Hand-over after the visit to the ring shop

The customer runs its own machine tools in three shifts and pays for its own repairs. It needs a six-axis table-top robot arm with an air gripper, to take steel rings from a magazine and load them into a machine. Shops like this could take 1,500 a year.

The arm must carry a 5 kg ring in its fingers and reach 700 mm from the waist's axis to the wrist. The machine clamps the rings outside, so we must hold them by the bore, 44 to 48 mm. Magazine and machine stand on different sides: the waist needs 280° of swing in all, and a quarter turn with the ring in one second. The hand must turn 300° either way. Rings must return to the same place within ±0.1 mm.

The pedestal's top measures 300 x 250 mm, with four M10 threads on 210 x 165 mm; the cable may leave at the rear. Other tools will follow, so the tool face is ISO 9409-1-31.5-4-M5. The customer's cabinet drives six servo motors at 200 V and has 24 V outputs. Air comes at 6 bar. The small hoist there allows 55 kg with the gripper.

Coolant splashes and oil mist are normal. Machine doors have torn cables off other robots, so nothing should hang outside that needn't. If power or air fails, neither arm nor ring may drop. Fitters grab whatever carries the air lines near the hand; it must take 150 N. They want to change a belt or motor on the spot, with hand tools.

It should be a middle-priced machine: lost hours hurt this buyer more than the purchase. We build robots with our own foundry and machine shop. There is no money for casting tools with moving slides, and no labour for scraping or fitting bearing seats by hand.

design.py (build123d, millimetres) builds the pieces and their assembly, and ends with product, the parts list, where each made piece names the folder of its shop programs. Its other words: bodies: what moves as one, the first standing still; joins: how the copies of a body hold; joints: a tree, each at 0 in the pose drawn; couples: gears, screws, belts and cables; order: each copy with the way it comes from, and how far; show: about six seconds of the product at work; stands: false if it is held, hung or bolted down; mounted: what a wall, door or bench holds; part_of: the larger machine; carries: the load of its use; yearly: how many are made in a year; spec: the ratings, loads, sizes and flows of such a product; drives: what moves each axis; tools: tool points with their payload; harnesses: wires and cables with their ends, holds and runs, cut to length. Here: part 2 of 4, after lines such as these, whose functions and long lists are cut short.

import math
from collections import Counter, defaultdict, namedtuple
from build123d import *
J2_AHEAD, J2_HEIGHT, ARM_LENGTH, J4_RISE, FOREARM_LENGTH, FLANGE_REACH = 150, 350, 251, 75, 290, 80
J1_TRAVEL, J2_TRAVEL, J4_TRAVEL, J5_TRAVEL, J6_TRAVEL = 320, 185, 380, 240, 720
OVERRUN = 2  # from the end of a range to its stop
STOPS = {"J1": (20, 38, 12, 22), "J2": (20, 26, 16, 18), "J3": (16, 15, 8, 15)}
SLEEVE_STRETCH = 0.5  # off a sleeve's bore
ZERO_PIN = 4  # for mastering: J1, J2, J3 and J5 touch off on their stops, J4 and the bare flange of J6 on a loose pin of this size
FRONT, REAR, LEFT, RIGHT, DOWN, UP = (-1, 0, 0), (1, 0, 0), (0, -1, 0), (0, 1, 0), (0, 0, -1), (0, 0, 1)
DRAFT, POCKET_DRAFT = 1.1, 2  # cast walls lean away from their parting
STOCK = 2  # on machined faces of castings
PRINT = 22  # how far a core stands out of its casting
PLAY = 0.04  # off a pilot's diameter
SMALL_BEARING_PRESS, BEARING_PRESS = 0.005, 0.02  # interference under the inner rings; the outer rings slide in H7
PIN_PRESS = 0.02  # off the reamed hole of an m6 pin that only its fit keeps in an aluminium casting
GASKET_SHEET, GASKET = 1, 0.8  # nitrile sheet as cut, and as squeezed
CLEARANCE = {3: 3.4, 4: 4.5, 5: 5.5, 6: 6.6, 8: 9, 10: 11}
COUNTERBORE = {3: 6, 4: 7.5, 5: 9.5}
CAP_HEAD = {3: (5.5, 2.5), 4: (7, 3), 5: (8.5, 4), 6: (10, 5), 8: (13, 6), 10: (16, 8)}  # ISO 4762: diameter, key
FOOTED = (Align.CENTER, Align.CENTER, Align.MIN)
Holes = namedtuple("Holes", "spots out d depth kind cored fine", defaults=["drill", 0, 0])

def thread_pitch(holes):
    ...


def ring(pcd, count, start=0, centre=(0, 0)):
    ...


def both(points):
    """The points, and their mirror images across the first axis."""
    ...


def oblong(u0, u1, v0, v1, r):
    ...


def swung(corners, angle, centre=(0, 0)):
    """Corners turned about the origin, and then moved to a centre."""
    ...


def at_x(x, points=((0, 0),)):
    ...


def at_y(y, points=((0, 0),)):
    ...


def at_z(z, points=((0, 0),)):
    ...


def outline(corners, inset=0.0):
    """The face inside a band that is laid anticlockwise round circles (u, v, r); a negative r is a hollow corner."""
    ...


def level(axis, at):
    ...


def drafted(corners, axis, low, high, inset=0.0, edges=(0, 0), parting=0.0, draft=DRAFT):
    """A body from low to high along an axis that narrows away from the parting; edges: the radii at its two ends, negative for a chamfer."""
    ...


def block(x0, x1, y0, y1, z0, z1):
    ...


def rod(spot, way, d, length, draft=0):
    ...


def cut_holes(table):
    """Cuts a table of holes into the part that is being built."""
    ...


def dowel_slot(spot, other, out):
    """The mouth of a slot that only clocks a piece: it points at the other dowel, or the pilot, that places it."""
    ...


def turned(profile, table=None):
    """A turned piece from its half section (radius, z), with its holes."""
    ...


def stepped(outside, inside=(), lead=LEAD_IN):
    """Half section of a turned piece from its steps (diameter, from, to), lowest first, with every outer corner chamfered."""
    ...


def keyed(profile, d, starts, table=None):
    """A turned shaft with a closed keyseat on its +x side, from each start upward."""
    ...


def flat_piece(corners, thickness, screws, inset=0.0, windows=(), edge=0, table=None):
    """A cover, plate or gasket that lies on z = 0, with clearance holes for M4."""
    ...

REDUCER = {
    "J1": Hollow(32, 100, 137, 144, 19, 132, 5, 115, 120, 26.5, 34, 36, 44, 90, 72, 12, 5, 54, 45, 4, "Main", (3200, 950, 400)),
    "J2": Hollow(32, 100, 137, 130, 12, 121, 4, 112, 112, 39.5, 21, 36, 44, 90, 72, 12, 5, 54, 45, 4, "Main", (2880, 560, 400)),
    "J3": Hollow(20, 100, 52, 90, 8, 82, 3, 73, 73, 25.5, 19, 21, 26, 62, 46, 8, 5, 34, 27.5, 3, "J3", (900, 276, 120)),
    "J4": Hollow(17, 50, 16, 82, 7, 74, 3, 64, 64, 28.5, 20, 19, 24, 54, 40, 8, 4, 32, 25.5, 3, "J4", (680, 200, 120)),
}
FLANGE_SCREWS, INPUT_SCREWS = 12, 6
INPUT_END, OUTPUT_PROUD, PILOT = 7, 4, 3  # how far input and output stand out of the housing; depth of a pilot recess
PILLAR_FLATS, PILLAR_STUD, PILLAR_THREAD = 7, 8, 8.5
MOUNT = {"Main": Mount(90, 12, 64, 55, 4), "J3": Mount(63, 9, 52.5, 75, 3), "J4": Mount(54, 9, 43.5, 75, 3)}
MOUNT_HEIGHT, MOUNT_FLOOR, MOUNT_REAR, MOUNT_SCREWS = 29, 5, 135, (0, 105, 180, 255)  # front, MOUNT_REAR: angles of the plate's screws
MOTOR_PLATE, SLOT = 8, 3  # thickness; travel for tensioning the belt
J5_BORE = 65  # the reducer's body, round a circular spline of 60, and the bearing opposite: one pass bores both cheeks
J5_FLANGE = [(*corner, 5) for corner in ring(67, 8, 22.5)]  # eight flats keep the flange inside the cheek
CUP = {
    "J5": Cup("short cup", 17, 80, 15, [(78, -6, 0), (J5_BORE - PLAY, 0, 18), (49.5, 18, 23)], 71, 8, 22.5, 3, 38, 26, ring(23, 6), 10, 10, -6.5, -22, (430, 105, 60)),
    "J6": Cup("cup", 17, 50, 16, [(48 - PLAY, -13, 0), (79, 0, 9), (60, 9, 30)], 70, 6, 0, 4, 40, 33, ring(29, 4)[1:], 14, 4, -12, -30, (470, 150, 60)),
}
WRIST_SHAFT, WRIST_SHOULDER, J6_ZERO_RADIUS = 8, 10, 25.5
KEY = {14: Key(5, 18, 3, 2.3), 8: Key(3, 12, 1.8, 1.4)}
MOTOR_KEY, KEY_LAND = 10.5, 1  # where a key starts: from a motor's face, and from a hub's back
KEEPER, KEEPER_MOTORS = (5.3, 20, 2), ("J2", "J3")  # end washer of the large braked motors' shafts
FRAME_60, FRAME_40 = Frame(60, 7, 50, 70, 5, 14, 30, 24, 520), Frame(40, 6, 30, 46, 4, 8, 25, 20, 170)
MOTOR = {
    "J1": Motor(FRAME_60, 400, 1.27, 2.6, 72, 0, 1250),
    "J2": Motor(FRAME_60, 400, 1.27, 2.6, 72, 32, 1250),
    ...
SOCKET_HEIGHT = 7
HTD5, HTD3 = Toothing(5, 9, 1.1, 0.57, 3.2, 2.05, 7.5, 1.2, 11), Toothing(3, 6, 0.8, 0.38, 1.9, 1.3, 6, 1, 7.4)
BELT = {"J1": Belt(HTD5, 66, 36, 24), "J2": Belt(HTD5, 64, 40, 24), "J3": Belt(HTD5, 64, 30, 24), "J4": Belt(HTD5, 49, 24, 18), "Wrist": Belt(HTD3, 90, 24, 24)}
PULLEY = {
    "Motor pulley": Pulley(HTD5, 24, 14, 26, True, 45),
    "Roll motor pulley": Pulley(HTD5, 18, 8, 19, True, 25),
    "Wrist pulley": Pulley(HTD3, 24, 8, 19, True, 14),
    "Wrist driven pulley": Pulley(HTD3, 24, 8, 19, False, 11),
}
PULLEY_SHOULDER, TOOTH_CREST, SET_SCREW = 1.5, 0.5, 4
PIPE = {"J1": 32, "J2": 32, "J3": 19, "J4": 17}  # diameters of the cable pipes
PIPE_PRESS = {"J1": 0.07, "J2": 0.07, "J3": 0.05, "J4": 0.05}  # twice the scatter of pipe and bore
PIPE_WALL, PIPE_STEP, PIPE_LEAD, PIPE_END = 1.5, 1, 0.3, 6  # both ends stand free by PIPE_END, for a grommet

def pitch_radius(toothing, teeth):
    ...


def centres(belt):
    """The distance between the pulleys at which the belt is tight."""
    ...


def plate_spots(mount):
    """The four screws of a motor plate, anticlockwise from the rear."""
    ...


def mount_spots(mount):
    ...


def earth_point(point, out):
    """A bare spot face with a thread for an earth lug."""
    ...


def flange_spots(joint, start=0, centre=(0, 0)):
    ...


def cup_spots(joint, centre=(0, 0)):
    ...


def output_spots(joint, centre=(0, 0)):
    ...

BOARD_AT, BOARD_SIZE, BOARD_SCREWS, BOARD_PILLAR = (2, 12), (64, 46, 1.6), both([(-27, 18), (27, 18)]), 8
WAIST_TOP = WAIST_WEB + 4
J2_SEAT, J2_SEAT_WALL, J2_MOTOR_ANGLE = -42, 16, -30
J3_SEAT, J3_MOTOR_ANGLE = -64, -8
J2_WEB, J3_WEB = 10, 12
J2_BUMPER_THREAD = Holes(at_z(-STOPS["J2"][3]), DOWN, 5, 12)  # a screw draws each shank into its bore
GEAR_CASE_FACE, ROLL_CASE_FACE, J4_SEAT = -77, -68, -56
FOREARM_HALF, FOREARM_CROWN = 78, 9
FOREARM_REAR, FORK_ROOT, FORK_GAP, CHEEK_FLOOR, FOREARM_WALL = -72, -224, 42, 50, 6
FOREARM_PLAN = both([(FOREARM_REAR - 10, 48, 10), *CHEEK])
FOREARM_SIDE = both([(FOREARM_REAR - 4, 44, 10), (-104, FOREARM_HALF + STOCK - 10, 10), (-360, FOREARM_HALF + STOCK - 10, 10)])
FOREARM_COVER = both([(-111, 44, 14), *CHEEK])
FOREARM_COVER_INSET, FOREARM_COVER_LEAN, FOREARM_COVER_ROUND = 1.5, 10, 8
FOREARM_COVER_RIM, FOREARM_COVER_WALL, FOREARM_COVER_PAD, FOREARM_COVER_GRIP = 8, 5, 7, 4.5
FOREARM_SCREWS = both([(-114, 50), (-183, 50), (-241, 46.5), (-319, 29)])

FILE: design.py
FOREARM_PLUGS, HOSE_BAR_SCREWS = [(-FOREARM_LENGTH, 0), (-138, 30), (-115, 30)], [(-272, 18), (-269, -6)]
COUPLER_WINDOW = oblong(-143, -110, 14, 35, 5)  # lets the couplers' hoses through the floor of the J5 belt's well
FORK_SLOT = both([(FORK_ROOT + 15, 43, -15), (FORK_ROOT + 16, 64, 5), (FORK_ROOT + 16, 75, 5), (-350, 74, 6)])  # its rounded root clears the tool at the ends of J5
J5_ON_FOREARM = (-FOREARM_LENGTH, 0)
J5_SEAT, J5_PAD, J5_CORED, J5_SEAT_PLAY = 54, 84, 59, 0.5  # the reducer sits on a pad that stiffens the cheek
WRIST_MOTOR_ANGLE = 13
WRIST_MOTOR_AT = ring(2 * centres(BELT["Wrist"]), 1, WRIST_MOTOR_ANGLE, J5_ON_FOREARM)[0]
WRIST_PLATE, WRIST_PLATE_THICKNESS = oblong(-36, 45, -21, 21, 5), 4  # about the motor's axis
WRIST_PLATE_SCREWS = [(-28, -6.5), (37.5, -12), (37.5, 8)]  # the front one stands over the fork's wall, between the belt's runs
# The window in each well's floor passes its own motor and the other's tail; a notch behind that tail takes the encoder's plug
WRIST_MOTOR_WINDOW, ENCODER_NOTCH = oblong(-22.5, 30, -65.5, 22, 4), oblong(22, 46, -55.5, -33.5, 4)
VALVE_FACE, VALVE_COVER_TOP, VALVE_CEILING = -55.5, -80, -75
VALVE_RIM = VALVE_FACE - 2 * GASKET  # a sheet of double thickness takes up the scatter of the stack under the cover
VALVE_WINDOW, VALVE_COVER = oblong(-175, -98, -29, 29, 6), oblong(-202, -76, -45, 45, 10)
VALVE_CROWN, VALVE_LAND, VALVE_BLEND = oblong(-176, -101, -26, 26, 10), 1, 8  # four broad facets rise from the forearm's side to the crown
VALVE_BRACKET, VALVE_BRACKET_PLAN = 4, oblong(-189, -85, -35, 35, 6)
VALVE_BRACKET_SCREWS, SERVICE_PILLAR = both([(-182, 28), (-90.5, 28)]), 10
SERVICE_AT, SERVICE_BOSS, SERVICE_SCREWS = -137, (36, 24), both([(-25, 17), (25, 17)])
J4_FACE = J4_SEAT - REDUCER["J4"].face
ROLL_WEB, ROLL_FLANGE, ROLL_SCREWS, DRIVER_HOLE = 8, 76, ring(65, 8, 22.5), 50
FOREARM_CLIP, FOREARM_EARTH = (-120, 30, 12), (-108, 30, -17)
SIDE_SCREW = (-86, 52)
J5_BUFFER_SCREWS, J5_BUFFER_SEAT = both([(43, 14)]), -55  # about J5
J5_BUFFER_BOSSES = swung(J5_BUFFER_SCREWS, 0, J5_ON_FOREARM)
ROLL_FLANGE_STEPS = [(ROLL_FLANGE - PLAY, -PILOT, ROLL_WEB)], [(REDUCER["J4"].out_d, -PILOT, 0), (PIPE["J4"] - PIPE_STEP, 0, ROLL_WEB)]
ROLL_FLANGE_HOLES = {
    "output": Holes(at_z(0, output_spots("J4")), DOWN, CLEARANCE[4], ROLL_WEB),
    "forearm": Holes(at_z(-PILOT, ROLL_SCREWS), DOWN, CLEARANCE[4], PILOT + ROLL_WEB),
    "heads": Holes(at_z(-PILOT, ROLL_SCREWS), DOWN, COUNTERBORE[4], 5.5, "pocket"),
}


def by_motor(points, side=1):
    """Points about a wrist motor's axis, in the forearm's frame; side -1 is the J6 motor, turned over."""
    return [(WRIST_MOTOR_AT[0] + p[0], side * (WRIST_MOTOR_AT[1] + p[1]), *p[2:]) for p in points][::side]


FOREARM_HOLES = {
    "pilot": Holes(at_x(FOREARM_REAR), REAR, ROLL_FLANGE, FOREARM_REAR - J4_FACE + ROLL_WEB, "bore", DRIVER_HOLE),
    "flange": Holes(at_x(J4_FACE - ROLL_WEB, ROLL_SCREWS), REAR, 4, 11, "tap through"),
    "J5 bore": Holes(at_z(J5_SEAT, [J5_ON_FOREARM]), UP, J5_BORE, 14, "bore", J5_CORED - 2),
    "J5 screws": Holes(at_z(J5_SEAT, cup_spots("J5", J5_ON_FOREARM)), UP, 3, 7, "tap"),
    "bearing": Holes(at_z(-CHEEK_FLOOR - STOCK, [J5_ON_FOREARM]), DOWN, J5_BORE, 12, "bore", J5_CORED - 2),  # the outer ring floats: the reducer alone places the wrist
    "bracket front": Holes(at_y(VALVE_FACE, VALVE_BRACKET_SCREWS[::3]), LEFT, 4, 8, "tap through"),
    "bracket rear": Holes(at_y(VALVE_FACE, VALVE_BRACKET_SCREWS[1:3]), LEFT, 4, 8, "tap"),
    "clip seat": Holes([(FOREARM_CLIP[0], FOREARM_CLIP[1] - STOCK, FOREARM_CLIP[2])], LEFT, 18, STOCK, "pocket"),
    "clip": Holes([FOREARM_CLIP], LEFT, 4, 10, "tap"),
    **earth_point(FOREARM_EARTH, LEFT),
    "side seat": Holes(at_y(VALVE_FACE - 2, [SIDE_SCREW]), LEFT, 8.5, 3, "pocket"),
    "side screw": Holes(at_y(VALVE_FACE + 1, [SIDE_SCREW]), LEFT, 4, 11.5, "tap"),
    "buffer seats": Holes(at_z(J5_BUFFER_SEAT - STOCK, J5_BUFFER_BOSSES), DOWN, 18, STOCK, "pocket"),
    "buffer": Holes(at_z(J5_BUFFER_SEAT, J5_BUFFER_BOSSES), DOWN, 4, 8.2, "tap"),
    "J5 plate": Holes(at_z(CHEEK_FLOOR, by_motor(WRIST_PLATE_SCREWS)), UP, 4, 7.5, "tap"),
    "J6 plate": Holes(at_z(-CHEEK_FLOOR, by_motor(WRIST_PLATE_SCREWS, -1)), DOWN, 4, 7.5, "tap"),
    "J5 cover": Holes(at_z(FOREARM_HALF, FOREARM_SCREWS), UP, 4, 9, "tap"),
    "J6 cover": Holes(at_z(-FOREARM_HALF, FOREARM_SCREWS), DOWN, 4, 9, "tap"),
}
FOREARM_COVER_HOLES = {
    "heads": Holes(at_z(FOREARM_CROWN, FOREARM_SCREWS), UP, 11, FOREARM_CROWN - FOREARM_COVER_GRIP, "pocket"),
    "screws": Holes(at_z(0, FOREARM_SCREWS), DOWN, CLEARANCE[4], FOREARM_COVER_GRIP),
    "plug seats": Holes(at_z(FOREARM_CROWN, FOREARM_PLUGS), UP, 14.5, 2.5, "pocket"),
    "plugs": Holes(at_z(FOREARM_CROWN - 2.5, FOREARM_PLUGS), UP, 8, FOREARM_COVER_PAD - 2.5, "tap through"),
    "equipment": Holes(at_z(FOREARM_CROWN, HOSE_BAR_SCREWS), UP, 4, FOREARM_COVER_PAD, "tap through"),
}
SERVICE_PILLARS = [(SERVICE_AT + x, z) for x, z in SERVICE_SCREWS]
VALVE_COVER_HOLES = {"screws": Holes(at_y(VALVE_CEILING, SERVICE_PILLARS), RIGHT, CLEARANCE[4], VALVE_CEILING - VALVE_COVER_TOP)}
VALVE_BRACKET_HOLES = {"pillars": Holes(at_z(VALVE_BRACKET, SERVICE_PILLARS), UP, 4, VALVE_BRACKET, "tap through")}
VALVE_BRACKET_WINDOW = oblong(SERVICE_AT - 20, SERVICE_AT + 20, -27, 27, 4)
SERVICE_WINDOW = oblong(SERVICE_AT - SERVICE_BOSS[0] / 2, SERVICE_AT + SERVICE_BOSS[0] / 2, -SERVICE_BOSS[1] / 2, SERVICE_BOSS[1] / 2, 3)
SERVICE_SEAT = oblong(SERVICE_AT - 32, SERVICE_AT + 32, -24, 24, 6)
# The service plate is the valve's manifold: z = 0 lies on the cover's ceiling, and z looks out.
SERVICE_FLANGE, SERVICE_FLANGE_THICKNESS, SERVICE_HEIGHT = oblong(-31, 31, -23, 23, 6), 5.5, 7
# Each of the four ports in the valve's gasketed face has a passage of its own: two to the gripper's hoses, and two exhausts to the open air.
SERVICE_PORTS, EXHAUST_PORTS, VALVE_AT, TOOL_SOCKET_AT = both([(-12, -5.5)]), both([(0, -5.5)]), -6, (11, 0)
VALVE_SCREWS = both([(VALVE_AT, -16)])
SOCKET_THREAD, SOCKET_TAIL, SOCKET_PITCH = 10, 12, 0.75  # panel thread of the M8 socket to IEC 61076-2-104
SERVICE_HOLES = {
    "ports": Holes(at_z(SERVICE_HEIGHT, SERVICE_PORTS + EXHAUST_PORTS), UP, 5, SERVICE_HEIGHT + SERVICE_FLANGE_THICKNESS, "tap through"),
    "socket": Holes(at_z(SERVICE_HEIGHT, [TOOL_SOCKET_AT]), UP, SOCKET_THREAD, SERVICE_HEIGHT + SERVICE_FLANGE_THICKNESS, "tap through", fine=SOCKET_PITCH),
    "cover": Holes(at_z(0, SERVICE_SCREWS), UP, CLEARANCE[4], SERVICE_FLANGE_THICKNESS),
    "valve": Holes(at_z(0, VALVE_SCREWS), UP, 3, SERVICE_FLANGE_THICKNESS, "tap through"),
}


def forearm_blank():
    """The casting's outside with its two belt wells, parted at z = 0."""
    rim, floor = FOREARM_HALF + STOCK, CHEEK_FLOOR + STOCK
    with BuildPart() as well:
        add(drafted(FOREARM_COVER, "z", floor, rim + 1, FOREARM_WALL, (2.5, 0), rim + 1, 1.5))
        add([rod(spot, UP, 12.5, rim - floor + 3, 1.5) for spot in at_z(floor - 1, FOREARM_SCREWS)], mode=Mode.SUBTRACT)
    with BuildPart() as blank:
        add(drafted(FOREARM_PLAN, "z", -rim - 1, rim + 1))
        add(drafted(FOREARM_SIDE, "y", -70, 70, draft=0), mode=Mode.INTERSECT)
        add([well.part, well.part.mirror(Plane.XY)], mode=Mode.SUBTRACT)
        add(rod((*J5_ON_FOREARM, floor - 1), UP, J5_PAD, J5_SEAT + STOCK - floor + 1, 10))
        add([rod((*J5_ON_FOREARM, side * (floor + 5)), (0, 0, -side), J5_CORED, floor + 5 - FORK_GAP, 3) for side in (1, -1)], mode=Mode.SUBTRACT)
        add([rod(spot, DOWN, 13, 1 - floor - J5_BUFFER_SEAT + STOCK, 3) for spot in at_z(1 - floor, J5_BUFFER_BOSSES)])
    return blank.part


def forearm_core():
    with BuildPart() as core:
        add(drafted(oblong(FORK_ROOT + FOREARM_WALL, -93, -49, 52, 8), "z", -FORK_GAP - 2, FORK_GAP + 2, edges=(4, 4)))
        add([rod((x, 56, z), LEFT, 15, 56 - y + STOCK, 3) for x, y, z in (FOREARM_CLIP, FOREARM_EARTH)], mode=Mode.SUBTRACT)
        add(drafted(FORK_SLOT, "z", -FORK_GAP, FORK_GAP))
        add(rod((FORK_ROOT - 5, 0, 0), REAR, DRIVER_HOLE, 20))
        reach = drafted(oblong(-300, FOREARM_REAR + PRINT, -58 - PRINT, 80, 6), "z", -60, 60)
        add(rod((-100, 0, 0), REAR, DRIVER_HOLE, 30))
        add(rod((J4_FACE - ROLL_WEB + STOCK, 0, 0), REAR, ROLL_FLANGE - 2 * STOCK, 50) & reach)
        add(drafted(VALVE_WINDOW, "y", -90, -40, draft=0) & drafted(oblong(-174.5, -98.5, -58 - PRINT, 0, 4), "z", -40, 40))
    return core.part


def make_forearm():
    with BuildPart() as forearm:
        add(forearm_blank())
        add(forearm_core(), mode=Mode.SUBTRACT)
        add(block(-340, -60, -70, 70, -FOREARM_HALF, FOREARM_HALF), mode=Mode.INTERSECT)
        add(drafted(VALVE_COVER, "y", -70, VALVE_FACE, -1, draft=0), mode=Mode.SUBTRACT)
        for side in (1, -1):  # seat and window of each wrist motor
            add(drafted(by_motor(WRIST_PLATE, side), "z", *sorted((side * CHEEK_FLOOR, side * FOREARM_HALF)), -1.5, draft=0), mode=Mode.SUBTRACT)
            for window in (WRIST_MOTOR_WINDOW, ENCODER_NOTCH):
                add(drafted(by_motor(window, side), "z", *sorted((side * (FORK_GAP - 2), side * FOREARM_HALF)), draft=0), mode=Mode.SUBTRACT)
        add(drafted(swung(J5_FLANGE, 0, J5_ON_FOREARM), "z", J5_SEAT, FOREARM_HALF, -J5_SEAT_PLAY, draft=0), mode=Mode.SUBTRACT)  # seat of the J5 reducer
        add(drafted(COUPLER_WINDOW, "z", FORK_GAP, FOREARM_HALF, draft=0), mode=Mode.SUBTRACT)
        cut_holes(FOREARM_HOLES)
    return forearm.part


def make_roll_flange():
    return turned(stepped(*ROLL_FLANGE_STEPS), ROLL_FLANGE_HOLES)


def forearm_cover_blank():
    """A shallow pan with a rounded shoulder, bosses for its screws and pads for its threads."""
    ceiling = FOREARM_CROWN - FOREARM_COVER_WALL
    with BuildPart() as hollow:
        add(drafted(FOREARM_COVER, "z", -5, ceiling, FOREARM_COVER_RIM, (0, 2.5), -5, FOREARM_COVER_LEAN))
        add([rod(spot, DOWN, 18, 12, 5) for spot in at_z(ceiling + 1, FOREARM_SCREWS)], mode=Mode.SUBTRACT)
        for spots, d in ((FOREARM_PLUGS, 21), (HOSE_BAR_SCREWS, 15)):
            add([rod(spot, DOWN, d, FOREARM_COVER_PAD - FOREARM_COVER_WALL + 0.5, 30) for spot in at_z(ceiling + 0.5, spots)], mode=Mode.SUBTRACT)
    with BuildPart() as blank:
        inset = FOREARM_COVER_INSET - STOCK * math.tan(math.radians(FOREARM_COVER_LEAN))
        add(drafted(FOREARM_COVER, "z", -STOCK, FOREARM_CROWN, inset, (0, FOREARM_COVER_ROUND), -STOCK, FOREARM_COVER_LEAN))
        add(hollow.part, mode=Mode.SUBTRACT)
    return blank.part


def make_forearm_cover():
    with BuildPart() as cover:
        add(forearm_cover_blank())
        split(bisect_by=Plane.XY)
        cut_holes(FOREARM_COVER_HOLES)
    return cover.part


def make_forearm_gasket():
    return flat_piece(FOREARM_COVER, GASKET_SHEET, FOREARM_SCREWS, FOREARM_COVER_INSET, [outline(FOREARM_COVER, 15)])


def make_valve_bracket():
    return flat_piece(VALVE_BRACKET_PLAN, VALVE_BRACKET, VALVE_BRACKET_SCREWS, windows=[outline(VALVE_BRACKET_WINDOW)], table=VALVE_BRACKET_HOLES)


def make_valve_gasket():
    return flat_piece(VALVE_COVER, 2 * GASKET_SHEET, [], windows=[outline(VALVE_COVER, 6.7)])


def valve_cover_blank():
    rim = VALVE_RIM + STOCK
    with BuildPart() as blank:
        outside = ((rim, VALVE_COVER, -0.1), (VALVE_RIM - VALVE_LAND, VALVE_COVER, 0.1), (VALVE_COVER_TOP, VALVE_CROWN, 0))
        loft([level("y", y) * outline(corners, inset) for y, corners, inset in outside], ruled=True)
        fillet(blank.faces().sort_by(Axis.Y)[0].edges(), VALVE_BLEND)
        inside = ((rim + 1, VALVE_COVER, 5), (VALVE_RIM - VALVE_LAND, VALVE_COVER, 6), (VALVE_CEILING + STOCK, VALVE_CROWN, -0.5))
        loft([level("y", y) * outline(corners, inset) for y, corners, inset in inside], ruled=True, mode=Mode.SUBTRACT)
    return blank.part


def make_valve_cover():
    with BuildPart() as cover:
        add(valve_cover_blank())
        split(bisect_by=level("y", VALVE_RIM))
        add(drafted(SERVICE_SEAT, "y", VALVE_CEILING, VALVE_FACE, draft=0), mode=Mode.SUBTRACT)
        add(drafted(SERVICE_WINDOW, "y", VALVE_COVER_TOP - 1, VALVE_FACE, -0.3, draft=0), mode=Mode.SUBTRACT)
        cut_holes(VALVE_COVER_HOLES)
    return cover.part


def make_service_plate():
    with BuildPart() as plate:
        extrude(outline(SERVICE_FLANGE), -SERVICE_FLANGE_THICKNESS)
        with BuildSketch():
            RectangleRounded(*SERVICE_BOSS, 3)
        extrude(amount=SERVICE_HEIGHT)
        cut_holes(SERVICE_HOLES)
    return plate.part


# ---------------------------------------------------------------- wrist
WRIST_FRONT, WRIST_HALF = -38, 40
WRIST_ROOF, WRIST_CEILING, WRIST_BOSS = 24, 21, 44  # the J5 output is screwed to a boss that hangs from the roof
CENTRE_PIN = (CUP["J5"].centre, 18)  # centres the J5 output, in a hole that is reamed in one set-up with the trunnion's bore

WRIST_PLAN = [(-34, -35, 6), (2, -22, 22), (31, -16, 24), (31, 16, 24), (2, 22, 22), (-34, 35, 6)]
WRIST_SCOOP, SCOOP_RADIUS = [(0, 42.8, -41), (2, 43.7, 0), (14, 39.5, 41)], 120  # floor of the wedge-shaped hollow in each side
J5_FACE = J5_SEAT - CUP["J5"].face
WRIST_FLOOR = STOCK - WRIST_HALF
MITRE_MODULE, MITRE_TEETH, MITRE_BACK, MITRE_HUB = 1.25, 20, 24, 19
BEARING_SEAT = -CHEEK_FLOOR - STOCK
TRUNNION_END, TRUNNION_SCREWS = J5_BUFFER_SEAT, ring(41, 4, 45)
WRIST_PULLEY_AT = 60.5
SETTING_WASHER = 2  # behind each mitre gear, chosen in steps of 0.05 for 0.1 of backlash
PULLEY_BEARING, PINION_BEARING, PINION_SEAL = (8, 22, 7), (8, 16, 5), (10, 22, 7)  # 608, 688, and a lip seal to DIN 3760 A
PINION_BEARINGS = (TRUNNION_END + 0.05, -MITRE_BACK - SETTING_WASHER - PINION_BEARING[2])  # their end float lies between the dog and the trunnion's lip
SEAL_STEP = -37  # the seal is pressed against this step between the bearings, its lip toward the grease; it rubs at 2.1 m/s
GREASE_PORT, GREASE_SEAT = (-6, -8), 41  # looks at the mesh of the mitre gears, which run in 60 g of semi-fluid grease
RELIEF_PORT = (-6, 10)  # lets off the air that warming and filling displace
DOG_THICKNESS, DOG_DISC, DOG_REACH, DOG_WIDTH, DOG_HOLE, PINION_LIP = 4, 51, 33, 10, 19, 13.5
BUFFER_THICKNESS, BUFFER_RADII, BUFFER_WIDTH = 5, (27.5, 53), 68  # the trunnion's collar turns clear of its inner edge
WRIST_HOLES = {
    "reducer room": Holes(at_z(WRIST_HALF), UP, J5_BORE + 2, WRIST_HALF - J5_FACE - 7.5, "pocket"),
    "nose room": Holes(at_z(J5_FACE + 7.5), UP, CUP["J5"].housing[-1][0] + 2, 5, "pocket"),
    "J5 seat": Holes(at_z(J5_FACE + 2.5), UP, CUP["J5"].out_d + 1, 2.5, "pocket"),
    "J5 centre": Holes(at_z(WRIST_CEILING), DOWN, CENTRE_PIN[0] - PIN_PRESS, J5_FACE - WRIST_CEILING + 1, "ream"),
    "J5 screws": Holes(at_z(J5_FACE, CUP["J5"].out_spots), UP, CLEARANCE[4], J5_FACE - WRIST_CEILING),
    "trunnion": Holes(at_z(WRIST_FLOOR), DOWN, 32, 11, "bore", 26),
    "screw seat": Holes(at_z(WRIST_CEILING - STOCK), DOWN, 31, STOCK, "pocket"),
    "trunnion screws": Holes(at_z(WRIST_FLOOR, TRUNNION_SCREWS), DOWN, 4, 10, "tap through"),
    "J6 bore": Holes(at_x(WRIST_FRONT), FRONT, 48, 14, "bore", 43),
    "J6 screws": Holes(at_x(WRIST_FRONT, cup_spots("J6")), FRONT, 4, 8.5, "tap"),
    "port seats": Holes(at_y(GREASE_SEAT + 4, [GREASE_PORT, RELIEF_PORT]), RIGHT, 14, 4, "pocket"),
    "grease": Holes(at_y(GREASE_SEAT, [GREASE_PORT]), RIGHT, 8, 6, "tap through"),
    "relief": Holes(at_y(GREASE_SEAT, [RELIEF_PORT]), RIGHT, 8, 6, "tap through"),
}
TRUNNION_STEPS = (
    [(54, TRUNNION_END, BEARING_SEAT), (50 + BEARING_PRESS, BEARING_SEAT, WRIST_FLOOR), (32 - PLAY, WRIST_FLOOR, -MITRE_BACK)],
    [(PINION_SEAL[1], TRUNNION_END, SEAL_STEP), (PINION_BEARING[1], SEAL_STEP, -MITRE_BACK - SETTING_WASHER), (PINION_LIP, -MITRE_BACK - SETTING_WASHER, -MITRE_BACK)],
)
TRUNNION_HOLES = {"screws": Holes(at_z(TRUNNION_END, TRUNNION_SCREWS), DOWN, CLEARANCE[4], WRIST_FLOOR - TRUNNION_END)}
PINION_JOURNAL = WRIST_SHAFT + SMALL_BEARING_PRESS  # k5
SEAL_TRACK = (PINION_SEAL[0], PINION_BEARINGS[0] + PULLEY_BEARING[2], PINION_BEARINGS[1])  # hardened, and ground without lead
PINION_STEPS = [(PINION_JOURNAL, -76, SEAL_TRACK[1]), SEAL_TRACK, (PINION_JOURNAL, SEAL_TRACK[2], -9.5)]
PINION_KEYS = [-WRIST_PULLEY_AT - KEY_LAND - KEY[WRIST_SHAFT].length, KEY_LAND - MITRE_BACK]
# ISO 9409-1-31.5-4-M5: pilot 40 h8, recess 20 H7, four M5 and a 5 H7 dowel hole on a circle of 31.5
TOOL_FLANGE = FLANGE_REACH + WRIST_FRONT - CUP["J6"].face
TOOL_SCREWS, TOOL_DOWEL, TOOL_SPIGOT = ring(31.5, 4, 45), ring(31.5, 1), CUP["J6"].centre
TOOL_FLANGE_STEPS = [(TOOL_SPIGOT - PLAY, -PILOT, 0), (40 - PLAY / 2, 0, TOOL_FLANGE)], [(9, -PILOT, TOOL_FLANGE - 4), (20, TOOL_FLANGE - 4, TOOL_FLANGE)]
TOOL_FLANGE_HOLES = {
    "screws": Holes(at_z(TOOL_FLANGE, CUP["J6"].out_spots), UP, CLEARANCE[4], TOOL_FLANGE),
    "heads": Holes(at_z(TOOL_FLANGE, CUP["J6"].out_spots), UP, COUNTERBORE[4], 4.5, "pocket"),
    "tool": Holes(at_z(TOOL_FLANGE, TOOL_SCREWS), UP, 5, TOOL_FLANGE, "tap through"),
    "dowel": Holes(at_z(TOOL_FLANGE, TOOL_DOWEL), UP, 5, 6, "ream"),
}


def wrist_blank():
    """The casting's outside, parted at z = 0."""
    with BuildPart() as blank:
        add(drafted(WRIST_PLAN, "z", -WRIST_HALF, WRIST_HALF, -0.5, (3, 3)))
        for side in (1, -1):
            for x, y, z in WRIST_SCOOP:
                with BuildSketch(Plane((x, side * (y + SCOOP_RADIUS), z))):
                    Circle(SCOOP_RADIUS)
            loft(ruled=True, mode=Mode.SUBTRACT)
    return blank.part


def wrist_core():
    with BuildPart() as core:
        add(drafted([(-19, -29, 6), (2, -22, 15), (31, -16, 17), (31, 16, 17), (2, 22, 15), (-19, 29, 6)], "z", WRIST_FLOOR + 9, WRIST_ROOF, edges=(4, 4)))
        add(rod((0, 0, WRIST_ROOF + 1), DOWN, WRIST_BOSS, WRIST_ROOF + 1 - WRIST_CEILING + STOCK, 30), mode=Mode.SUBTRACT)
        add(rod((0, 0, -20), DOWN, 28, WRIST_HALF - 20 + PRINT, DRAFT))
        add(rod((-21, 0, 0), FRONT, WRIST_HOLES["J6 bore"].cored, 60) & drafted(oblong(WRIST_FRONT - PRINT, 0, -40, 40, 5), "z", -30, 30))
    return core.part


def make_wrist_housing():
    with BuildPart() as wrist:
        add(wrist_blank())
        add(wrist_core(), mode=Mode.SUBTRACT)
        add(block(WRIST_FRONT, 70, -60, 60, WRIST_FLOOR, 60), mode=Mode.INTERSECT)
        cut_holes(WRIST_HOLES)
    return wrist.part


def make_trunnion():
    return turned(stepped(*TRUNNION_STEPS), TRUNNION_HOLES)


def make_pinion_shaft():
    return keyed(stepped(PINION_STEPS), WRIST_SHAFT, PINION_KEYS)


def make_wrist_dog():
    """Keeps the pinion's bearings in the trunnion; its nose ends J5."""
    with BuildPart() as dog:
        with BuildSketch() as flat:
            Circle(DOG_DISC / 2)
            Rectangle(DOG_REACH, DOG_WIDTH, align=(Align.MAX, Align.CENTER))
            fillet(flat.vertices().filter_by_position(Axis.X, -DOG_REACH - 1, 0), 0.6)
            Circle(DOG_HOLE / 2, mode=Mode.SUBTRACT)
            with Locations(*TRUNNION_SCREWS):
                Circle(CLEARANCE[4] / 2, mode=Mode.SUBTRACT)
        extrude(amount=DOG_THICKNESS)
    return dog.part


def make_wrist_buffer():
    inner, outer = BUFFER_RADII
    flank = swung([(inner / 2, -DOG_WIDTH / 2), (3 * outer, -DOG_WIDTH / 2)], 180 - J5_TRAVEL / 2 - OVERRUN)
    with BuildPart() as buffer:
        with BuildSketch() as flat:
            Polygon(*both(flank)[::-1], align=None)
            Circle(outer, mode=Mode.INTERSECT)
            Rectangle(3 * outer, BUFFER_WIDTH, mode=Mode.INTERSECT)
            Circle(inner, mode=Mode.SUBTRACT)
            fillet([v for v in flat.vertices() if abs(v.Y) > 1], 0.6)
            with Locations(*J5_BUFFER_SCREWS):
                Circle(CLEARANCE[4] / 2, mode=Mode.SUBTRACT)
        extrude(amount=BUFFER_THICKNESS)
    return buffer.part


def make_tool_flange():
    return turned(stepped(*TOOL_FLANGE_STEPS), TOOL_FLANGE_HOLES)


# ---------------------------------------------------------------- gripper, z = 0 on the tool face
ADAPTER, GRIPPER_SIZE, GRIPPER_GRIP, GRIPPER_SCREWS = 14, (64, 44, 65), 43, both([(-21, 16), (21, 16)])
JAW, JAW_HEIGHT, JAW_STROKE, FINGER_SCREWS = (4, 36, 20), 8, (-1.5, 6), [(20.5, 0), (30, 0)]  # jaw: from, to, width
FINGER, FINGER_WIDTH, FINGER_FOOT, FINGER_LENGTH, FINGER_ROOT = (2, 10, 36), 20, 9, 63, 4  # finger: face, back, heel
JAW_FORCE = 320  # a piston of 32 gives 480 N at 6 bar, and its wedge trades 12 of stroke for 7.5 of each jaw, at 85 per cent
# The fingers spread in a bore of 40 to 53. Their pads hold 220 N on dry steel (friction 0.35); 5 kg at full speed ask 121 N.
PAD_LENGTH, PAD_THICKNESS, PAD_ROUND, PAD_SCREWS = 48, 11, 8, [(-12, 0), (12, 0)]
HEAD_SUNK = 4.5  # counterbores of fingers and pads
GRIP_AT = FINGER_LENGTH - PAD_LENGTH / 2
# The black band behind the adapter is a rotary feed-through for the gripper's air, so that no hose winds round the hand as J6 turns.
# Its rotor is clamped between tool flange and adapter; a pin in the J6 reducer's housing keeps its ring from turning
FEED_RING, FEED_ROTOR, FEED_FLANGE = (60, -11.5, 1.7), 46, (62, 2, 6)  # diameter, from, to
FEED_FACE, FEED_SPIGOT, FEED_DOWEL = FEED_FLANGE[2], 14, 16
FEED_LUG = Pos(-37, 0, -3) * Rot(0, -70, 0)  # the face of the two inlets, which looks down and a little forward
FEED_INLETS = Holes([tuple((FEED_LUG * Pos(0, y)).position) for y in (-5, 5)], tuple(Plane(FEED_LUG).z_dir), 5, 5)
FEED_OUTLETS = [(5, 26.5), (-5, 26.5)]  # O-rings in the rotor's face seal them to the adapter
ADAPTER_STEPS = [(FEED_FLANGE[0], FEED_FACE, ADAPTER)], [(FEED_SPIGOT, FEED_FACE, ADAPTER)]
ADAPTER_HOLES = {
    "screws": Holes(at_z(ADAPTER, TOOL_SCREWS), UP, CLEARANCE[5], ADAPTER - FEED_FACE),
    "heads": Holes(at_z(ADAPTER, TOOL_SCREWS), UP, COUNTERBORE[5], 5.2, "pocket"),
    "gripper": Holes(at_z(ADAPTER, GRIPPER_SCREWS), UP, 4, ADAPTER - FEED_FACE, "tap through"),
    "air": Holes(at_z(ADAPTER, FEED_OUTLETS), UP, 5, ADAPTER - FEED_FACE, "tap through"),
}
ADAPTER_SLOT = dowel_slot(*at_z(ADAPTER, [*TOOL_DOWEL, (0, 0)]), UP)
FINGER_HOLES = {
    "screws": Holes(at_z(0, FINGER_SCREWS), DOWN, CLEARANCE[4], FINGER_FOOT),
    "heads": Holes(at_z(FINGER_FOOT, FINGER_SCREWS), UP, COUNTERBORE[4], HEAD_SUNK, "pocket"),
    "pad": Holes([(FINGER[0], 0, GRIP_AT + x) for x, _ in PAD_SCREWS], FRONT, 4, FINGER[1] - FINGER[0], "tap through"),
}
PAD_HOLES = {
    "screws": Holes(at_z(PAD_THICKNESS, PAD_SCREWS), UP, CLEARANCE[4], PAD_THICKNESS),
    "heads": Holes(at_z(PAD_THICKNESS, PAD_SCREWS), UP, COUNTERBORE[4], HEAD_SUNK, "pocket"),
}
HOSE_BAR, HOSE_BAR_SECTION = (-7, 141), (12, 8)  # its ends, from the first screw
HOSE_CLIP_GAP, HOSE_CLIP_SIDE = 25, (0, 0.8, -0.6)  # two clips at its tip hold the spare length in an upright loop
HOSE_BAR_HOLES = {
    "screws": Holes(at_z(HOSE_BAR_SECTION[1], [(0, 0), (math.dist(*HOSE_BAR_SCREWS), 0)]), UP, CLEARANCE[4], HOSE_BAR_SECTION[1]),
    "clip": Holes([(HOSE_BAR[1], 0, HOSE_BAR_SECTION[1] / 2)], REAR, 4, 10, "tap"),
}


def make_gripper_adapter():
    with BuildPart() as adapter:
        add(turned(stepped(*ADAPTER_STEPS), ADAPTER_HOLES))
        extrude(ADAPTER_SLOT, ADAPTER, DOWN, mode=Mode.SUBTRACT)
    return adapter.part


def make_finger_pad():
    with BuildPart() as pad:
        Box(PAD_LENGTH, FINGER_WIDTH, PAD_THICKNESS, align=FOOTED)
        fillet(pad.edges().filter_by(Axis.X).group_by(Axis.Z)[-1], PAD_ROUND)
        cut_holes(PAD_HOLES)
    return pad.part


def make_finger():
    face, back, heel = FINGER
    with BuildPart() as finger:
        with BuildSketch(Plane.XZ) as side:
            Polygon((face, 0), (heel, 0), (heel, FINGER_FOOT), (back, FINGER_FOOT), (back, FINGER_LENGTH), (face, FINGER_LENGTH), align=None)
            fillet(side.vertices().sort_by_distance((back, FINGER_FOOT))[0], FINGER_ROOT)
        extrude(amount=FINGER_WIDTH / 2, both=True)
        cut_holes(FINGER_HOLES)
    return finger.part


def make_hose_bar():
    with BuildPart() as bar:
        with BuildSketch(level("x", HOSE_BAR[0])):
            Rectangle(*HOSE_BAR_SECTION, align=(Align.CENTER, Align.MIN))
        extrude(amount=HOSE_BAR[1] - HOSE_BAR[0])
        cut_holes(HOSE_BAR_HOLES)
    return bar.part


# ---------------------------------------------------------------- made pieces of the drives
# A bracket on the J3 motor plate holds the forearm's harness and its rotary air union at the far end of the J4 axis.
HARNESS_BRACKET, HARNESS_BRACKET_SCREWS, HARNESS_BRACKET_CLIPS = 3, [(100, 23), (116, 21)], [(110, 63), (85, 50)]
HARNESS_BRACKET_HOLES = {"clips": Holes(at_z(0, HARNESS_BRACKET_CLIPS), DOWN, 4, HARNESS_BRACKET, "tap through")}
# The plug pairs between the three harnesses snap into two steel plates; no two in a plate are alike. Plug: housing, its width and height, its place.
PlugPlate = namedtuple("PlugPlate", "corners screws near plugs")  # near: the side toward the base
PLUG_PLATE, PLUG_PLAY, PLUG_PILLAR = 2, 0.4, 60
UNION_SCREW, BRANCH_SCREW, WAIST_CLIP = (-37, 350), (-27, 339), (-18, 352)  # in an ear of the J2 motor plate
PLUG_PLATES = {
    "shoulder": PlugPlate([(*BRANCH_SCREW, 6), (-12, 360, -5), (38, 370, 5), (38, 394, 5), (-20, 394, 5), (*UNION_SCREW, 6)], [UNION_SCREW, BRANCH_SCREW], UP, {
        "24 V": ("DF11 16", (5, 18), (-14, 382)),
        "wrist power": ("Nano-Fit 2x5", (6.5, 13.5), (1, 382)),
        "elbow power": ("Micro-Fit 2x5", (6.9, 15.9), (17, 382)),
        "encoders": ("DF11 24", (5, 26), (33, 382)),
    }),
    "elbow": PlugPlate([(*corner, 5) for corner in (*HARNESS_BRACKET_SCREWS, (116, 44), (74, 44), (74, 32))], HARNESS_BRACKET_SCREWS, DOWN, {
        "24 V": ("DF11 14", (5, 16), (78, 38)),
        "wrist power": ("Nano-Fit 2x5", (6.5, 13.5), (93, 38)),
        "encoders": ("DF11 12", (5, 14), (109, 38)),
    }),
}
J2_EAR = swung([(x + J2_AHEAD, z - J2_HEIGHT) for x, z in (UNION_SCREW, BRANCH_SCREW, WAIST_CLIP)], -J2_MOTOR_ANGLE)
PLATE_CLIPS = {"J1": [(43, -25)], "J2": [(44, 41), *J2_EAR], "J3": swung(HARNESS_BRACKET_SCREWS, -J3_MOTOR_ANGLE), "J4": [(33, 10)]}


def mount_sizes(name):
    """Turned steps and holes. z = 0 lies on the motor plate, and the reducer above."""
    mount = MOUNT[name]
    steps = [(mount.pcd + mount.wall, 0, MOUNT_HEIGHT)], [(mount.pcd - mount.wall, 0, MOUNT_HEIGHT)]
    return steps, {
        "heads": Holes(at_z(0, mount_spots(mount)[1:]), DOWN, COUNTERBORE[mount.screw], MOUNT_HEIGHT - MOUNT_FLOOR, "pocket"),
        "reducer": Holes(at_z(MOUNT_HEIGHT - MOUNT_FLOOR, mount_spots(mount)), DOWN, CLEARANCE[mount.screw], MOUNT_FLOOR),
        "plate": Holes(at_z(0, plate_spots(mount)), DOWN, 4, 11.5, "tap"),
    }


def make_motor_mount(name):
    mount, (steps, table) = MOUNT[name], mount_sizes(name)
    with BuildPart() as piece:
        add(turned(stepped(*steps), table))
        add(block(0, mount.pcd, -mount.mouth / 2, mount.mouth / 2, 0, MOUNT_HEIGHT - MOUNT_FLOOR), mode=Mode.SUBTRACT)
    return piece.part


def motor_plate_holes(joint):
    frame, thickness = MOTOR[joint].frame, WRIST_PLATE_THICKNESS if joint == "Wrist" else MOTOR_PLATE
    centre = (0, 0) if joint == "Wrist" else (centres(BELT[joint]), 0)
    table = {"motor": Holes(at_z(thickness, ring(frame.pcd, 4, 45, centre)), UP, frame.screw, thickness, "tap through")}
    if PLATE_CLIPS.get(joint):
        table["clips"] = Holes(at_z(thickness, PLATE_CLIPS[joint]), UP, 4, thickness, "tap through")
    return table


def make_motor_plate(joint):
    frame, reach = MOTOR[joint].frame, centres(BELT[joint])
    slots, corner = plate_spots(MOUNT[REDUCER[joint].mount]), ring(frame.pcd, 4, 45)[0][0]
    corners = [(x, y, 6) for x, y in slots]
    corners[2:2] = [(reach + corner, -corner, 6), (reach + corner, corner, 6)]
    if joint == "J2":  # an ear carries the clip on the waist's axis
        corners[3:5] = [(*PLATE_CLIPS[joint][-1], 6)]
    if joint == "J3":  # an ear carries the harness bracket
        corners.insert(4, (*PLATE_CLIPS[joint][-1], 6))
    with BuildPart() as plate:
        with BuildSketch():
            add(outline(corners))
            Circle(PIPE[joint] / 2 + 4, mode=Mode.SUBTRACT)
            with Locations((reach, 0)):
                Circle(frame.pilot / 2 + 0.15, mode=Mode.SUBTRACT)
            with Locations(*slots):
                SlotCenterToCenter(SLOT, CLEARANCE[4], mode=Mode.SUBTRACT)
        extrude(amount=MOTOR_PLATE)
        cut_holes(motor_plate_holes(joint))
    return plate.part


def make_harness_bracket():
    corners = [(*corner, 5.5) for corner in HARNESS_BRACKET_SCREWS + HARNESS_BRACKET_CLIPS]
    return flat_piece(corners, HARNESS_BRACKET, HARNESS_BRACKET_SCREWS, table=HARNESS_BRACKET_HOLES)


def make_plug_plate(link):
    corners, screws, _, plugs = PLUG_PLATES[link]
    windows = [Pos(*at) * Face.make_rect(width + PLUG_PLAY, height + PLUG_PLAY) for _, (width, height), at in plugs.values()]
    return flat_piece(corners, PLUG_PLATE, screws, windows=windows)


def make_wrist_motor_plate():
    with BuildPart() as plate:
        with BuildSketch():
            add(outline(WRIST_PLATE))
            Circle(FRAME_40.pilot / 2 + 0.15, mode=Mode.SUBTRACT)
            with Locations(*WRIST_PLATE_SCREWS):
                SlotCenterToCenter(SLOT, CLEARANCE[4], mode=Mode.SUBTRACT)
        extrude(amount=WRIST_PLATE_THICKNESS)
        cut_holes(motor_plate_holes("Wrist"))
    return plate.part


def reducer_pulley_sizes(joint):
    """Turned steps, screw holes and the tip radius. z = 0 lies on the reducer's input end, and the teeth below."""
    unit, tip, end = REDUCER[joint], pitch_radius(HTD5, BELT[joint].driven) - HTD5.land, -PULLEY_SHOULDER - HTD5.face
    flange = max(math.ceil(2 * tip) + 4, unit.in_d + 6)
    steps = [(2 * tip, end, -PULLEY_SHOULDER), (flange, -PULLEY_SHOULDER, PILOT)], [(unit.bore, end, 0), (unit.in_d, 0, PILOT)]
    return steps, {"screws": Holes(at_z(end, ring(unit.in_pcd, INPUT_SCREWS)), DOWN, CLEARANCE[unit.in_screw], -end)}, tip


def groove_points(tip):
    """A groove of HTD 5M on +x: where the crest's radius leaves the tip circle, where it meets the root's, and the root."""
    root = HTD5.groove / 2
    middle, crest, apart = tip - HTD5.depth + root, tip - TOOTH_CREST, root + TOOTH_CREST
    angle = math.degrees(math.acos((middle**2 + crest**2 - apart**2) / (2 * middle * crest)))
    (x, y), start = swung([(crest, 0), (tip, 0)], angle)
    return start, (middle + (x - middle) * root / apart, y * root / apart), (tip - HTD5.depth, 0)


def make_reducer_pulley(joint):
    steps, table, tip = reducer_pulley_sizes(joint)
    a, b, root, c, d = both(groove_points(tip))
    with BuildSketch() as groove:
        with BuildLine():
            RadiusArc(a, b, TOOTH_CREST)
            ThreePointArc(b, root, c)
            RadiusArc(c, d, TOOTH_CREST)
            Polyline(d, (tip + 1, d[1]), (tip + 1, a[1]), a)
        make_face()
    with BuildPart() as pulley:
        add(turned(stepped(*steps), table))
        with BuildSketch(Plane.XY.offset(-PULLEY_SHOULDER)):
            with PolarLocations(0, BELT[joint].driven):
                add(groove.sketch)
        extrude(amount=HTD5.face, dir=DOWN, mode=Mode.SUBTRACT)
    return pulley.part


PIPE_SEAT = {"J1": WAIST_TOP, "J2": J2_WEB, "J3": J3_WEB, "J4": ROLL_WEB}


def pipe_steps(joint):
    """z = 0 lies on the reducer's output face; the seat above it is pressed into the link."""
    unit, d, top = REDUCER[joint], PIPE[joint], PIPE_SEAT[joint] + PIPE_END
    neck, back = d - PIPE_STEP + PIPE_PRESS[joint], -unit.face - unit.depth - MOUNT_HEIGHT - MOTOR_PLATE
    return [(neck, back - PIPE_END, back), (d, back, 0), (neck, 0, top)], [(d - 2 * PIPE_WALL, back - PIPE_END, top)]


def make_cable_pipe(joint):
    return turned(stepped(*pipe_steps(joint), lead=PIPE_LEAD))


def make_battery_board():
    with BuildPart() as board:
        Box(*BOARD_SIZE, align=FOOTED)
        with Locations(*BOARD_SCREWS):
            Hole(1.6)
    return board.part


# ---------------------------------------------------------------- bought pieces
def threads(*groups, male=False):
    return [{"male": male, "d": h.d, "pitch": thread_pitch(h), "from": list(spot), "to": list(Vector(spot) - Vector(h.out) * h.depth)} for h in groups for spot in h.spots]


def stud(d, length, fine=0):
    return threads(Holes(at_z(0), UP, d, length, fine=fine), male=True)


def socketed(profile, key, depth):
    """A screw or plug with a hexagon socket in its top."""
    with BuildPart() as screw:
        add(turned(profile))
        with BuildSketch(Plane.XY.offset(max(z for _, z in profile))):
            RegularPolygon(key / 2, 6, major_radius=False)
        extrude(amount=-depth, mode=Mode.SUBTRACT)
    return screw.part


def make_cap_screw(d, length):
    return socketed(stepped([(d, -length, 0), (CAP_HEAD[d][0], 0, d)], lead=0.08 * d), CAP_HEAD[d][1], 0.55 * d)


def make_button_screw(length):
    return socketed([(0, -length), (1.6, -length), (2, 0.4 - length), (2, 0), (3.8, 0), (3.8, 0.4), (3.3, 1.2), (2.6, 1.8), (1.7, 2.2), (0, 2.2)], 2.5, 1.5)


def make_set_screw(d, length=5):
    return socketed(stepped([(d, -length, 0)], lead=0.4), d / 2, 0.4 * length)


def make_blanking_plug():
    return turned(stepped([(DRIVER_HOLE + 3.5, -10, -7.6), (DRIVER_HOLE + 2, -7.6, 0), (DRIVER_HOLE + 8, 0, 2)]), {"hollow": Holes(at_z(-10), DOWN, DRIVER_HOLE - 8, 9)})


def make_pipe_grommet(joint):
    d = PIPE[joint]
    return turned(stepped([(d + 2, -2, 4.5)], [(d - 2 * PIPE_WALL - 0.4, -2, 0), (d - PIPE_STEP - 0.8, 0, 4.5)], 0.4))


def make_earth_screw():
    return socketed(stepped([(4, -8, 0), (8, 0, 0.5), (CAP_HEAD[4][0], 0.5, 4.5)], lead=0.3), CAP_HEAD[4][1], 2.2)


def make_key(shaft):
    key = KEY[shaft]
    with BuildPart() as piece:
        with BuildSketch():
            SlotOverall(key.length, key.width)
        extrude(amount=key.width)
    return piece.part


def make_screw_plug():
    return socketed(stepped([(8, -4, 0), (12, 0, 3)]), 5, 3)


def make_dowel(d=5, length=10):
    return turned(stepped([(d, 0, length)], lead=d / 10))


def hexagon_part(flats, height, steps, bore=()):
    with BuildPart() as part:
        with BuildSketch():
            RegularPolygon(flats / 2, 6, major_radius=False)
        extrude(amount=height)
        for d, z0, z1 in steps:
            add(rod((0, 0, z0), UP, d, z1 - z0))
        for d, z0, z1 in bore:
            add(rod((0, 0, z0), UP, d, z1 - z0), mode=Mode.SUBTRACT)
    return part.part


def make_pillar(length):
    return hexagon_part(PILLAR_FLATS, length, [(4, -PILLAR_STUD, 0)], [(4, length - PILLAR_THREAD, length)])


def make_board_pillar():
    return hexagon_part(5.5, BOARD_PILLAR, [(3, -4, 0)], [(3, 2, BOARD_PILLAR)])


def make_bumper():
    d, height, shank, length = STOPS["J2"]
    return turned(stepped([(shank - PLAY / 2, -length, 0), (d, 0, height)], lead=0.7), {"screw": J2_BUMPER_THREAD})


def make_stop_pin(joint):
    _, height, shank, length = STOPS[joint]
    return make_dowel(shank, length + height)


def make_stop_sleeve(joint):
    d, height, shank, _ = STOPS[joint]
    return make_ring(shank - SLEEVE_STRETCH, d, height)


def make_clip(d):
    with BuildPart() as clip:
        with BuildSketch(Plane.XZ):
            with Locations((-5, 0)):
                Rectangle(d / 2 + CLIP_REACH + 5, 2 * CLIP_BAND, align=(Align.MIN, Align.MIN))
            with Locations((d / 2 + CLIP_REACH, d / 2 + CLIP_BAND)):
                Circle(d / 2 + CLIP_BAND)
                Circle(d / 2, mode=Mode.SUBTRACT)
        extrude(amount=5, both=True)
        Hole(2.2)
    return clip.part


def make_ring(inner, outer, width):
    return turned(stepped([(outer, 0, width)], [(inner, 0, width)], 0.2))


def make_bearing_ring(bore, outside, width, outer):
    """One ring of a ball bearing. The balls are one torus on the inner ring"""
    pitch, ball = (bore + outside) / 4, (outside - bore) / 7
    with BuildPart() as part:
        add(make_ring(2 * pitch + 0.4, outside, width) if outer else make_ring(bore, 2 * pitch - ball, width))
        with Locations((0, 0, width / 2)):
            Torus(pitch, ball + 0.1 * outer, mode=Mode.SUBTRACT if outer else Mode.ADD)
    return part.part


def make_shaft_seal():
    """The lip and its garter spring look up, toward the grease. Lip and rim are drawn free, a little into shaft and bore."""
    bore, outside, width = PINION_SEAL
    lip, rim = bore / 2 - 0.2, outside / 2 + 0.15
    case = [(rim - 0.6, 0), (rim, 0.7), (rim, width - 0.7), (rim - 0.6, width), (rim - 1.8, width), (rim - 1.8, 2)]
    tongue = [(lip + 2.3, 2), (lip + 2.1, 3), (lip + 3, 4.6), (lip + 2.3, 6.6), (lip + 1.6, 6.6), (lip, 5), (lip + 1.4, 2), (lip + 1.7, 0)]
    return turned(case + tongue)


def make_relief_valve():
    """Its ball and spring are left out"""
    return hexagon_part(11, 5, [(8, -5, 0)], [(3, -5, 3)])


def hollow_holes(joint):
    unit, mount = REDUCER[joint], MOUNT[REDUCER[joint].mount]
    return {
        "flange": Holes(at_z(unit.flange, flange_spots(joint)), UP, CLEARANCE[unit.screw], unit.flange),
        "mount": Holes(at_z(-unit.depth, mount_spots(mount)), DOWN, mount.screw, 10),
        "output": Holes(at_z(unit.face, output_spots(joint)), UP, unit.out_screw, 12),
        "input": Holes(at_z(-unit.depth - INPUT_END, ring(unit.in_pcd, INPUT_SCREWS)), DOWN, unit.in_screw, INPUT_END - 0.4),
    }


def make_hollow_housing(joint):
    unit, holes = REDUCER[joint], hollow_holes(joint)
    top = unit.face - OUTPUT_PROUD
    outside = [(unit.body - PLAY, -unit.depth, 0), (unit.od, 0, unit.flange), (unit.top, unit.flange, top)]
    return turned(stepped(outside, [(unit.shaft + 0.9, -unit.depth, 2), (unit.out_d + 0.9, 2, top)]), {name: holes[name] for name in ("flange", "mount")})


def make_hollow_output(joint):
    unit = REDUCER[joint]
    return turned(stepped([(unit.out_d - PLAY, 2.3, unit.face)], [(unit.shaft + 0.9, 2.3, unit.face)]), {"output": hollow_holes(joint)["output"]})


def make_hollow_input(joint):
    unit = REDUCER[joint]
    low, neck, top = -unit.depth - INPUT_END, -unit.depth - 0.4, unit.face - 1.5
    return turned(stepped([(unit.in_d - PLAY, low, neck), (unit.shaft, neck, top)], [(unit.bore, low, top)]), {"input": hollow_holes(joint)["input"]})


def cup_threads(joint):
    return Holes(at_z(CUP[joint].face, CUP[joint].out_spots), UP, 4, 9)


def make_cup_housing(joint):
    unit = CUP[joint]
    low, top, (_, under, over) = unit.housing[0][1], unit.housing[-1][2], max(unit.housing)
    table = {"flange": Holes(at_z(over, cup_spots(joint)), UP, CLEARANCE[unit.screw], over - under)}
    if joint == "J6":
        table["zero pin"] = Holes([(J6_ZERO_RADIUS, 0, top)], UP, ZERO_PIN, 5)
    with BuildPart() as housing:
        add(turned(stepped(unit.housing, [(WRIST_SHOULDER + 0.4, low, -4), (unit.out_d + 0.9, -4, top)]), table))
        if joint == "J5":
            add(drafted(J5_FLANGE, "z", low, top, parting=low, draft=0), mode=Mode.INTERSECT)
    return housing.part


def make_cup_output(joint):
    unit = CUP[joint]
    return turned(stepped([(unit.out_d - PLAY, 4, unit.face)]), {"output": cup_threads(joint), "pilot": Holes(at_z(unit.face), UP, unit.centre, unit.centre_depth, "bore")})


def make_cup_input(joint):
    unit = CUP[joint]
    hub = unit.shoulder - SETTING_WASHER * (joint == "J6")
    steps = [(WRIST_SHAFT - PLAY / 2, unit.tail, unit.shoulder), (WRIST_SHOULDER, unit.shoulder, -3.7), (unit.out_d - 2, -3.7, 3.7)]
    return keyed(stepped(steps), WRIST_SHAFT, [hub - KEY_LAND - KEY[WRIST_SHAFT].length])


def motor_section(frame):
    with BuildSketch() as section:
        RegularPolygon(frame.side / 2 - 1, 8, major_radius=False, rotation=22.5)
    return section.sketch


def motor_sockets(name):
    """The mouths of the power socket and of the encoder socket."""
    motor = MOTOR[name]
    x = motor.frame.side / 2 - 1 + SOCKET_HEIGHT
    return (x, 0, 14 - motor.stator), (x, 0, -motor.stator - motor.brake - motor.frame.encoder / 2)


def add_socket(mouth, width, height, depth):
    x, _, z = mouth
    add(block(x - SOCKET_HEIGHT - 1, x, -width / 2 - 1.5, width / 2 + 1.5, z - height / 2 - 1.5, z + height / 2 + 1.5))
    add(block(x - depth, x, -width / 2, width / 2, z - height / 2, z + height / 2), mode=Mode.SUBTRACT)


def make_motor_stator(name):
    motor, frame = MOTOR[name], MOTOR[name].frame
    with BuildPart() as stator:
        with BuildSketch():
            RectangleRounded(frame.side, frame.side, frame.screw - 1)
            with Locations(*ring(frame.pcd, 4, 45)):
                Circle(CLEARANCE[frame.screw] / 2, mode=Mode.SUBTRACT)
        extrude(amount=-frame.flange)
        extrude(motor_section(frame), -motor.stator)
        Cylinder(frame.pilot / 2, PILOT, align=FOOTED)
        add_socket(motor_sockets(name)[0], 10.4 if motor.brake else 7.4, 7.4, 6.2)
        add(rod((0, 0, -frame.flange - 3), DOWN, frame.side / 2 + 1, motor.stator - frame.flange - 9), mode=Mode.SUBTRACT)
        Hole(frame.shaft / 2 + 0.05)
    return stator.part


def shaft_end(frame):
    return Holes(at_z(frame.reach), UP, 5, 12)

def make_motor_rotor(name):
    motor, frame = MOTOR[name], MOTOR[name].frame
    low, high, shaft = 6.3 - motor.stator, -frame.flange - 3.3, frame.shaft - PLAY / 2
    steps = [(shaft, -motor.stator - motor.brake - 8, low), (frame.side / 2, low, high), (shaft, high, frame.reach)]
    return keyed(stepped(steps), frame.shaft, [MOTOR_KEY], {"end": shaft_end(frame)} if name in KEEPER_MOTORS else None)


def make_motor_brake(name):
    motor = MOTOR[name]
    with BuildPart() as brake:
        extrude(Pos(0, 0, -motor.stator) * motor_section(motor.frame), -motor.brake)
        Hole(motor.frame.shaft / 2 + 0.2, 200)
    return brake.part


def make_motor_encoder(name):
    motor, frame = MOTOR[name], MOTOR[name].frame
    with BuildPart() as encoder:
        extrude(Pos(0, 0, -motor.stator - motor.brake) * motor_section(frame), -frame.encoder)
        chamfer(encoder.faces().sort_by(Axis.Z)[0].edges(), 3)
        add_socket(motor_sockets(name)[1], 9.3, 4.7, 3.2)
        add(rod((0, 0, -motor.stator - motor.brake), DOWN, frame.shaft + 1, 9), mode=Mode.SUBTRACT)
    return encoder.part


def set_screw_hole(bore, hub, z):
    return Holes([(hub / 2, 0, z)], REAR, SET_SCREW, (hub - bore) / 2 + 1)


def keyway(bore):
    key = KEY[bore]
    return block(0, bore / 2 + key.way, -key.width / 2, key.width / 2, -50, 50)


def make_pulley(name):
    toothing, teeth, bore, hub, flanged, _ = PULLEY[name]
    tip, start = pitch_radius(toothing, teeth) - toothing.land, toothing.hub + toothing.flange
    with BuildPart() as pulley:
        with BuildSketch(Plane.XY.offset(start)):
            Circle(tip)
            with PolarLocations(tip, teeth):
                SlotOverall(2 * toothing.depth, toothing.groove, mode=Mode.SUBTRACT)
        extrude(amount=toothing.face)
        if flanged:
            with Locations((0, 0, toothing.hub), (0, 0, start + toothing.face)):
                Cylinder(round(tip) + 2, toothing.flange, align=FOOTED)
        Cylinder(hub / 2, start, align=FOOTED)
        Hole(bore / 2)
        add(keyway(bore), mode=Mode.SUBTRACT)
        cut_holes({"set screw": set_screw_hole(bore, hub, toothing.hub / 2)})
    return pulley.part


def make_belt(name):
    """The belt round its pulleys: the driven one at the origin, the motor's on +x."""
    belt, toothing, reach = BELT[name], BELT[name].toothing, centres(BELT[name])
    r1, r2 = pitch_radius(toothing, belt.driven), pitch_radius(toothing, belt.driver)
    lean = math.asin((r1 - r2) / reach)
    wrap, run = r1 * (math.pi / 2 + lean), reach * math.cos(lean)

    def point(along, inward):
        turn = math.pi - min(along, wrap) / r1 - max(along - wrap - run, 0) / r2
        share = min(max((along - wrap) / run, 0), 1)
        radius = r1 + (r2 - r1) * share - inward
        return reach * share + radius * math.cos(turn), radius * math.sin(turn)

    half, high = toothing.groove / 2 - 0.15, toothing.depth - 0.25
    tooth = [(-half, 0), (-0.85 * half, 0.55 * high), (-0.35 * half, high), (0.35 * half, high), (0.85 * half, 0.55 * high), (half, 0)]
    marks = [(k * toothing.pitch + u, toothing.land - 0.03 + v) for k in range(belt.teeth // 2 + 1) for u, v in tooth]
    inside = both([point(*mark) for mark in marks if 0 < mark[0] < belt.teeth * toothing.pitch / 2])
    with BuildPart() as band:
        back = outline([(0, 0, r1 + toothing.back), (reach, 0, r2 + toothing.back)]).outer_wire()
        extrude(Pos(0, 0, -toothing.width / 2) * Face(back, [Wire.make_polygon(inside)]), toothing.width, UP)
    return band.part


MITRE_SCREW = set_screw_hole(WRIST_SHAFT, MITRE_HUB, 4.5 - MITRE_BACK)


def make_mitre_gear():
    """Straight mitre gear with its apex at the origin; the flanks are involutes on the back cone."""
    radius = MITRE_MODULE * MITRE_TEETH / 2
    cone, teeth, slant = radius * math.sqrt(2), MITRE_TEETH * math.sqrt(2), MITRE_MODULE / math.sqrt(2)
    flank = []
    for height in (-1.25, -0.6, 0, 0.6, 1.3):
        r = cone + height * MITRE_MODULE
        angles = [math.acos(min(cone * math.cos(math.radians(20)) / reach, 1)) for reach in (r, cone)]
        gap = math.pi / 2 / teeth + 0.05 / cone + (math.tan(angles[0]) - angles[0]) - (math.tan(angles[1]) - angles[1])
        flank.append(((r * math.cos(gap) - cone) / math.sqrt(2), r * math.sin(gap)))
    section = [Vector(radius + rise, side, rise - radius) for rise, side in both(flank)]
    tip, heel, toe = (radius + slant, slant - radius), (radius - 2 * slant, -radius - 2 * slant), 0.68
    blank = [(4, -MITRE_BACK), (5.2, -MITRE_BACK), (5.2, 0.7 - MITRE_BACK), (MITRE_HUB / 2, 0.7 - MITRE_BACK), (MITRE_HUB / 2, heel[1]), heel, tip]
    blank += [(tip[0] * toe, tip[1] * toe), (heel[0] * toe, heel[1] * toe), (4, heel[1] * toe)]
    with BuildPart() as gear:
        add(turned(blank, {"set screw": MITRE_SCREW}))
        add(keyway(WRIST_SHAFT), mode=Mode.SUBTRACT)
        with PolarLocations(0, MITRE_TEETH):
            add(Solid.make_loft([Wire.make_polygon([p * size for p in section]) for size in (0.55, 1.1)], ruled=True), mode=Mode.SUBTRACT)
    return gear.part
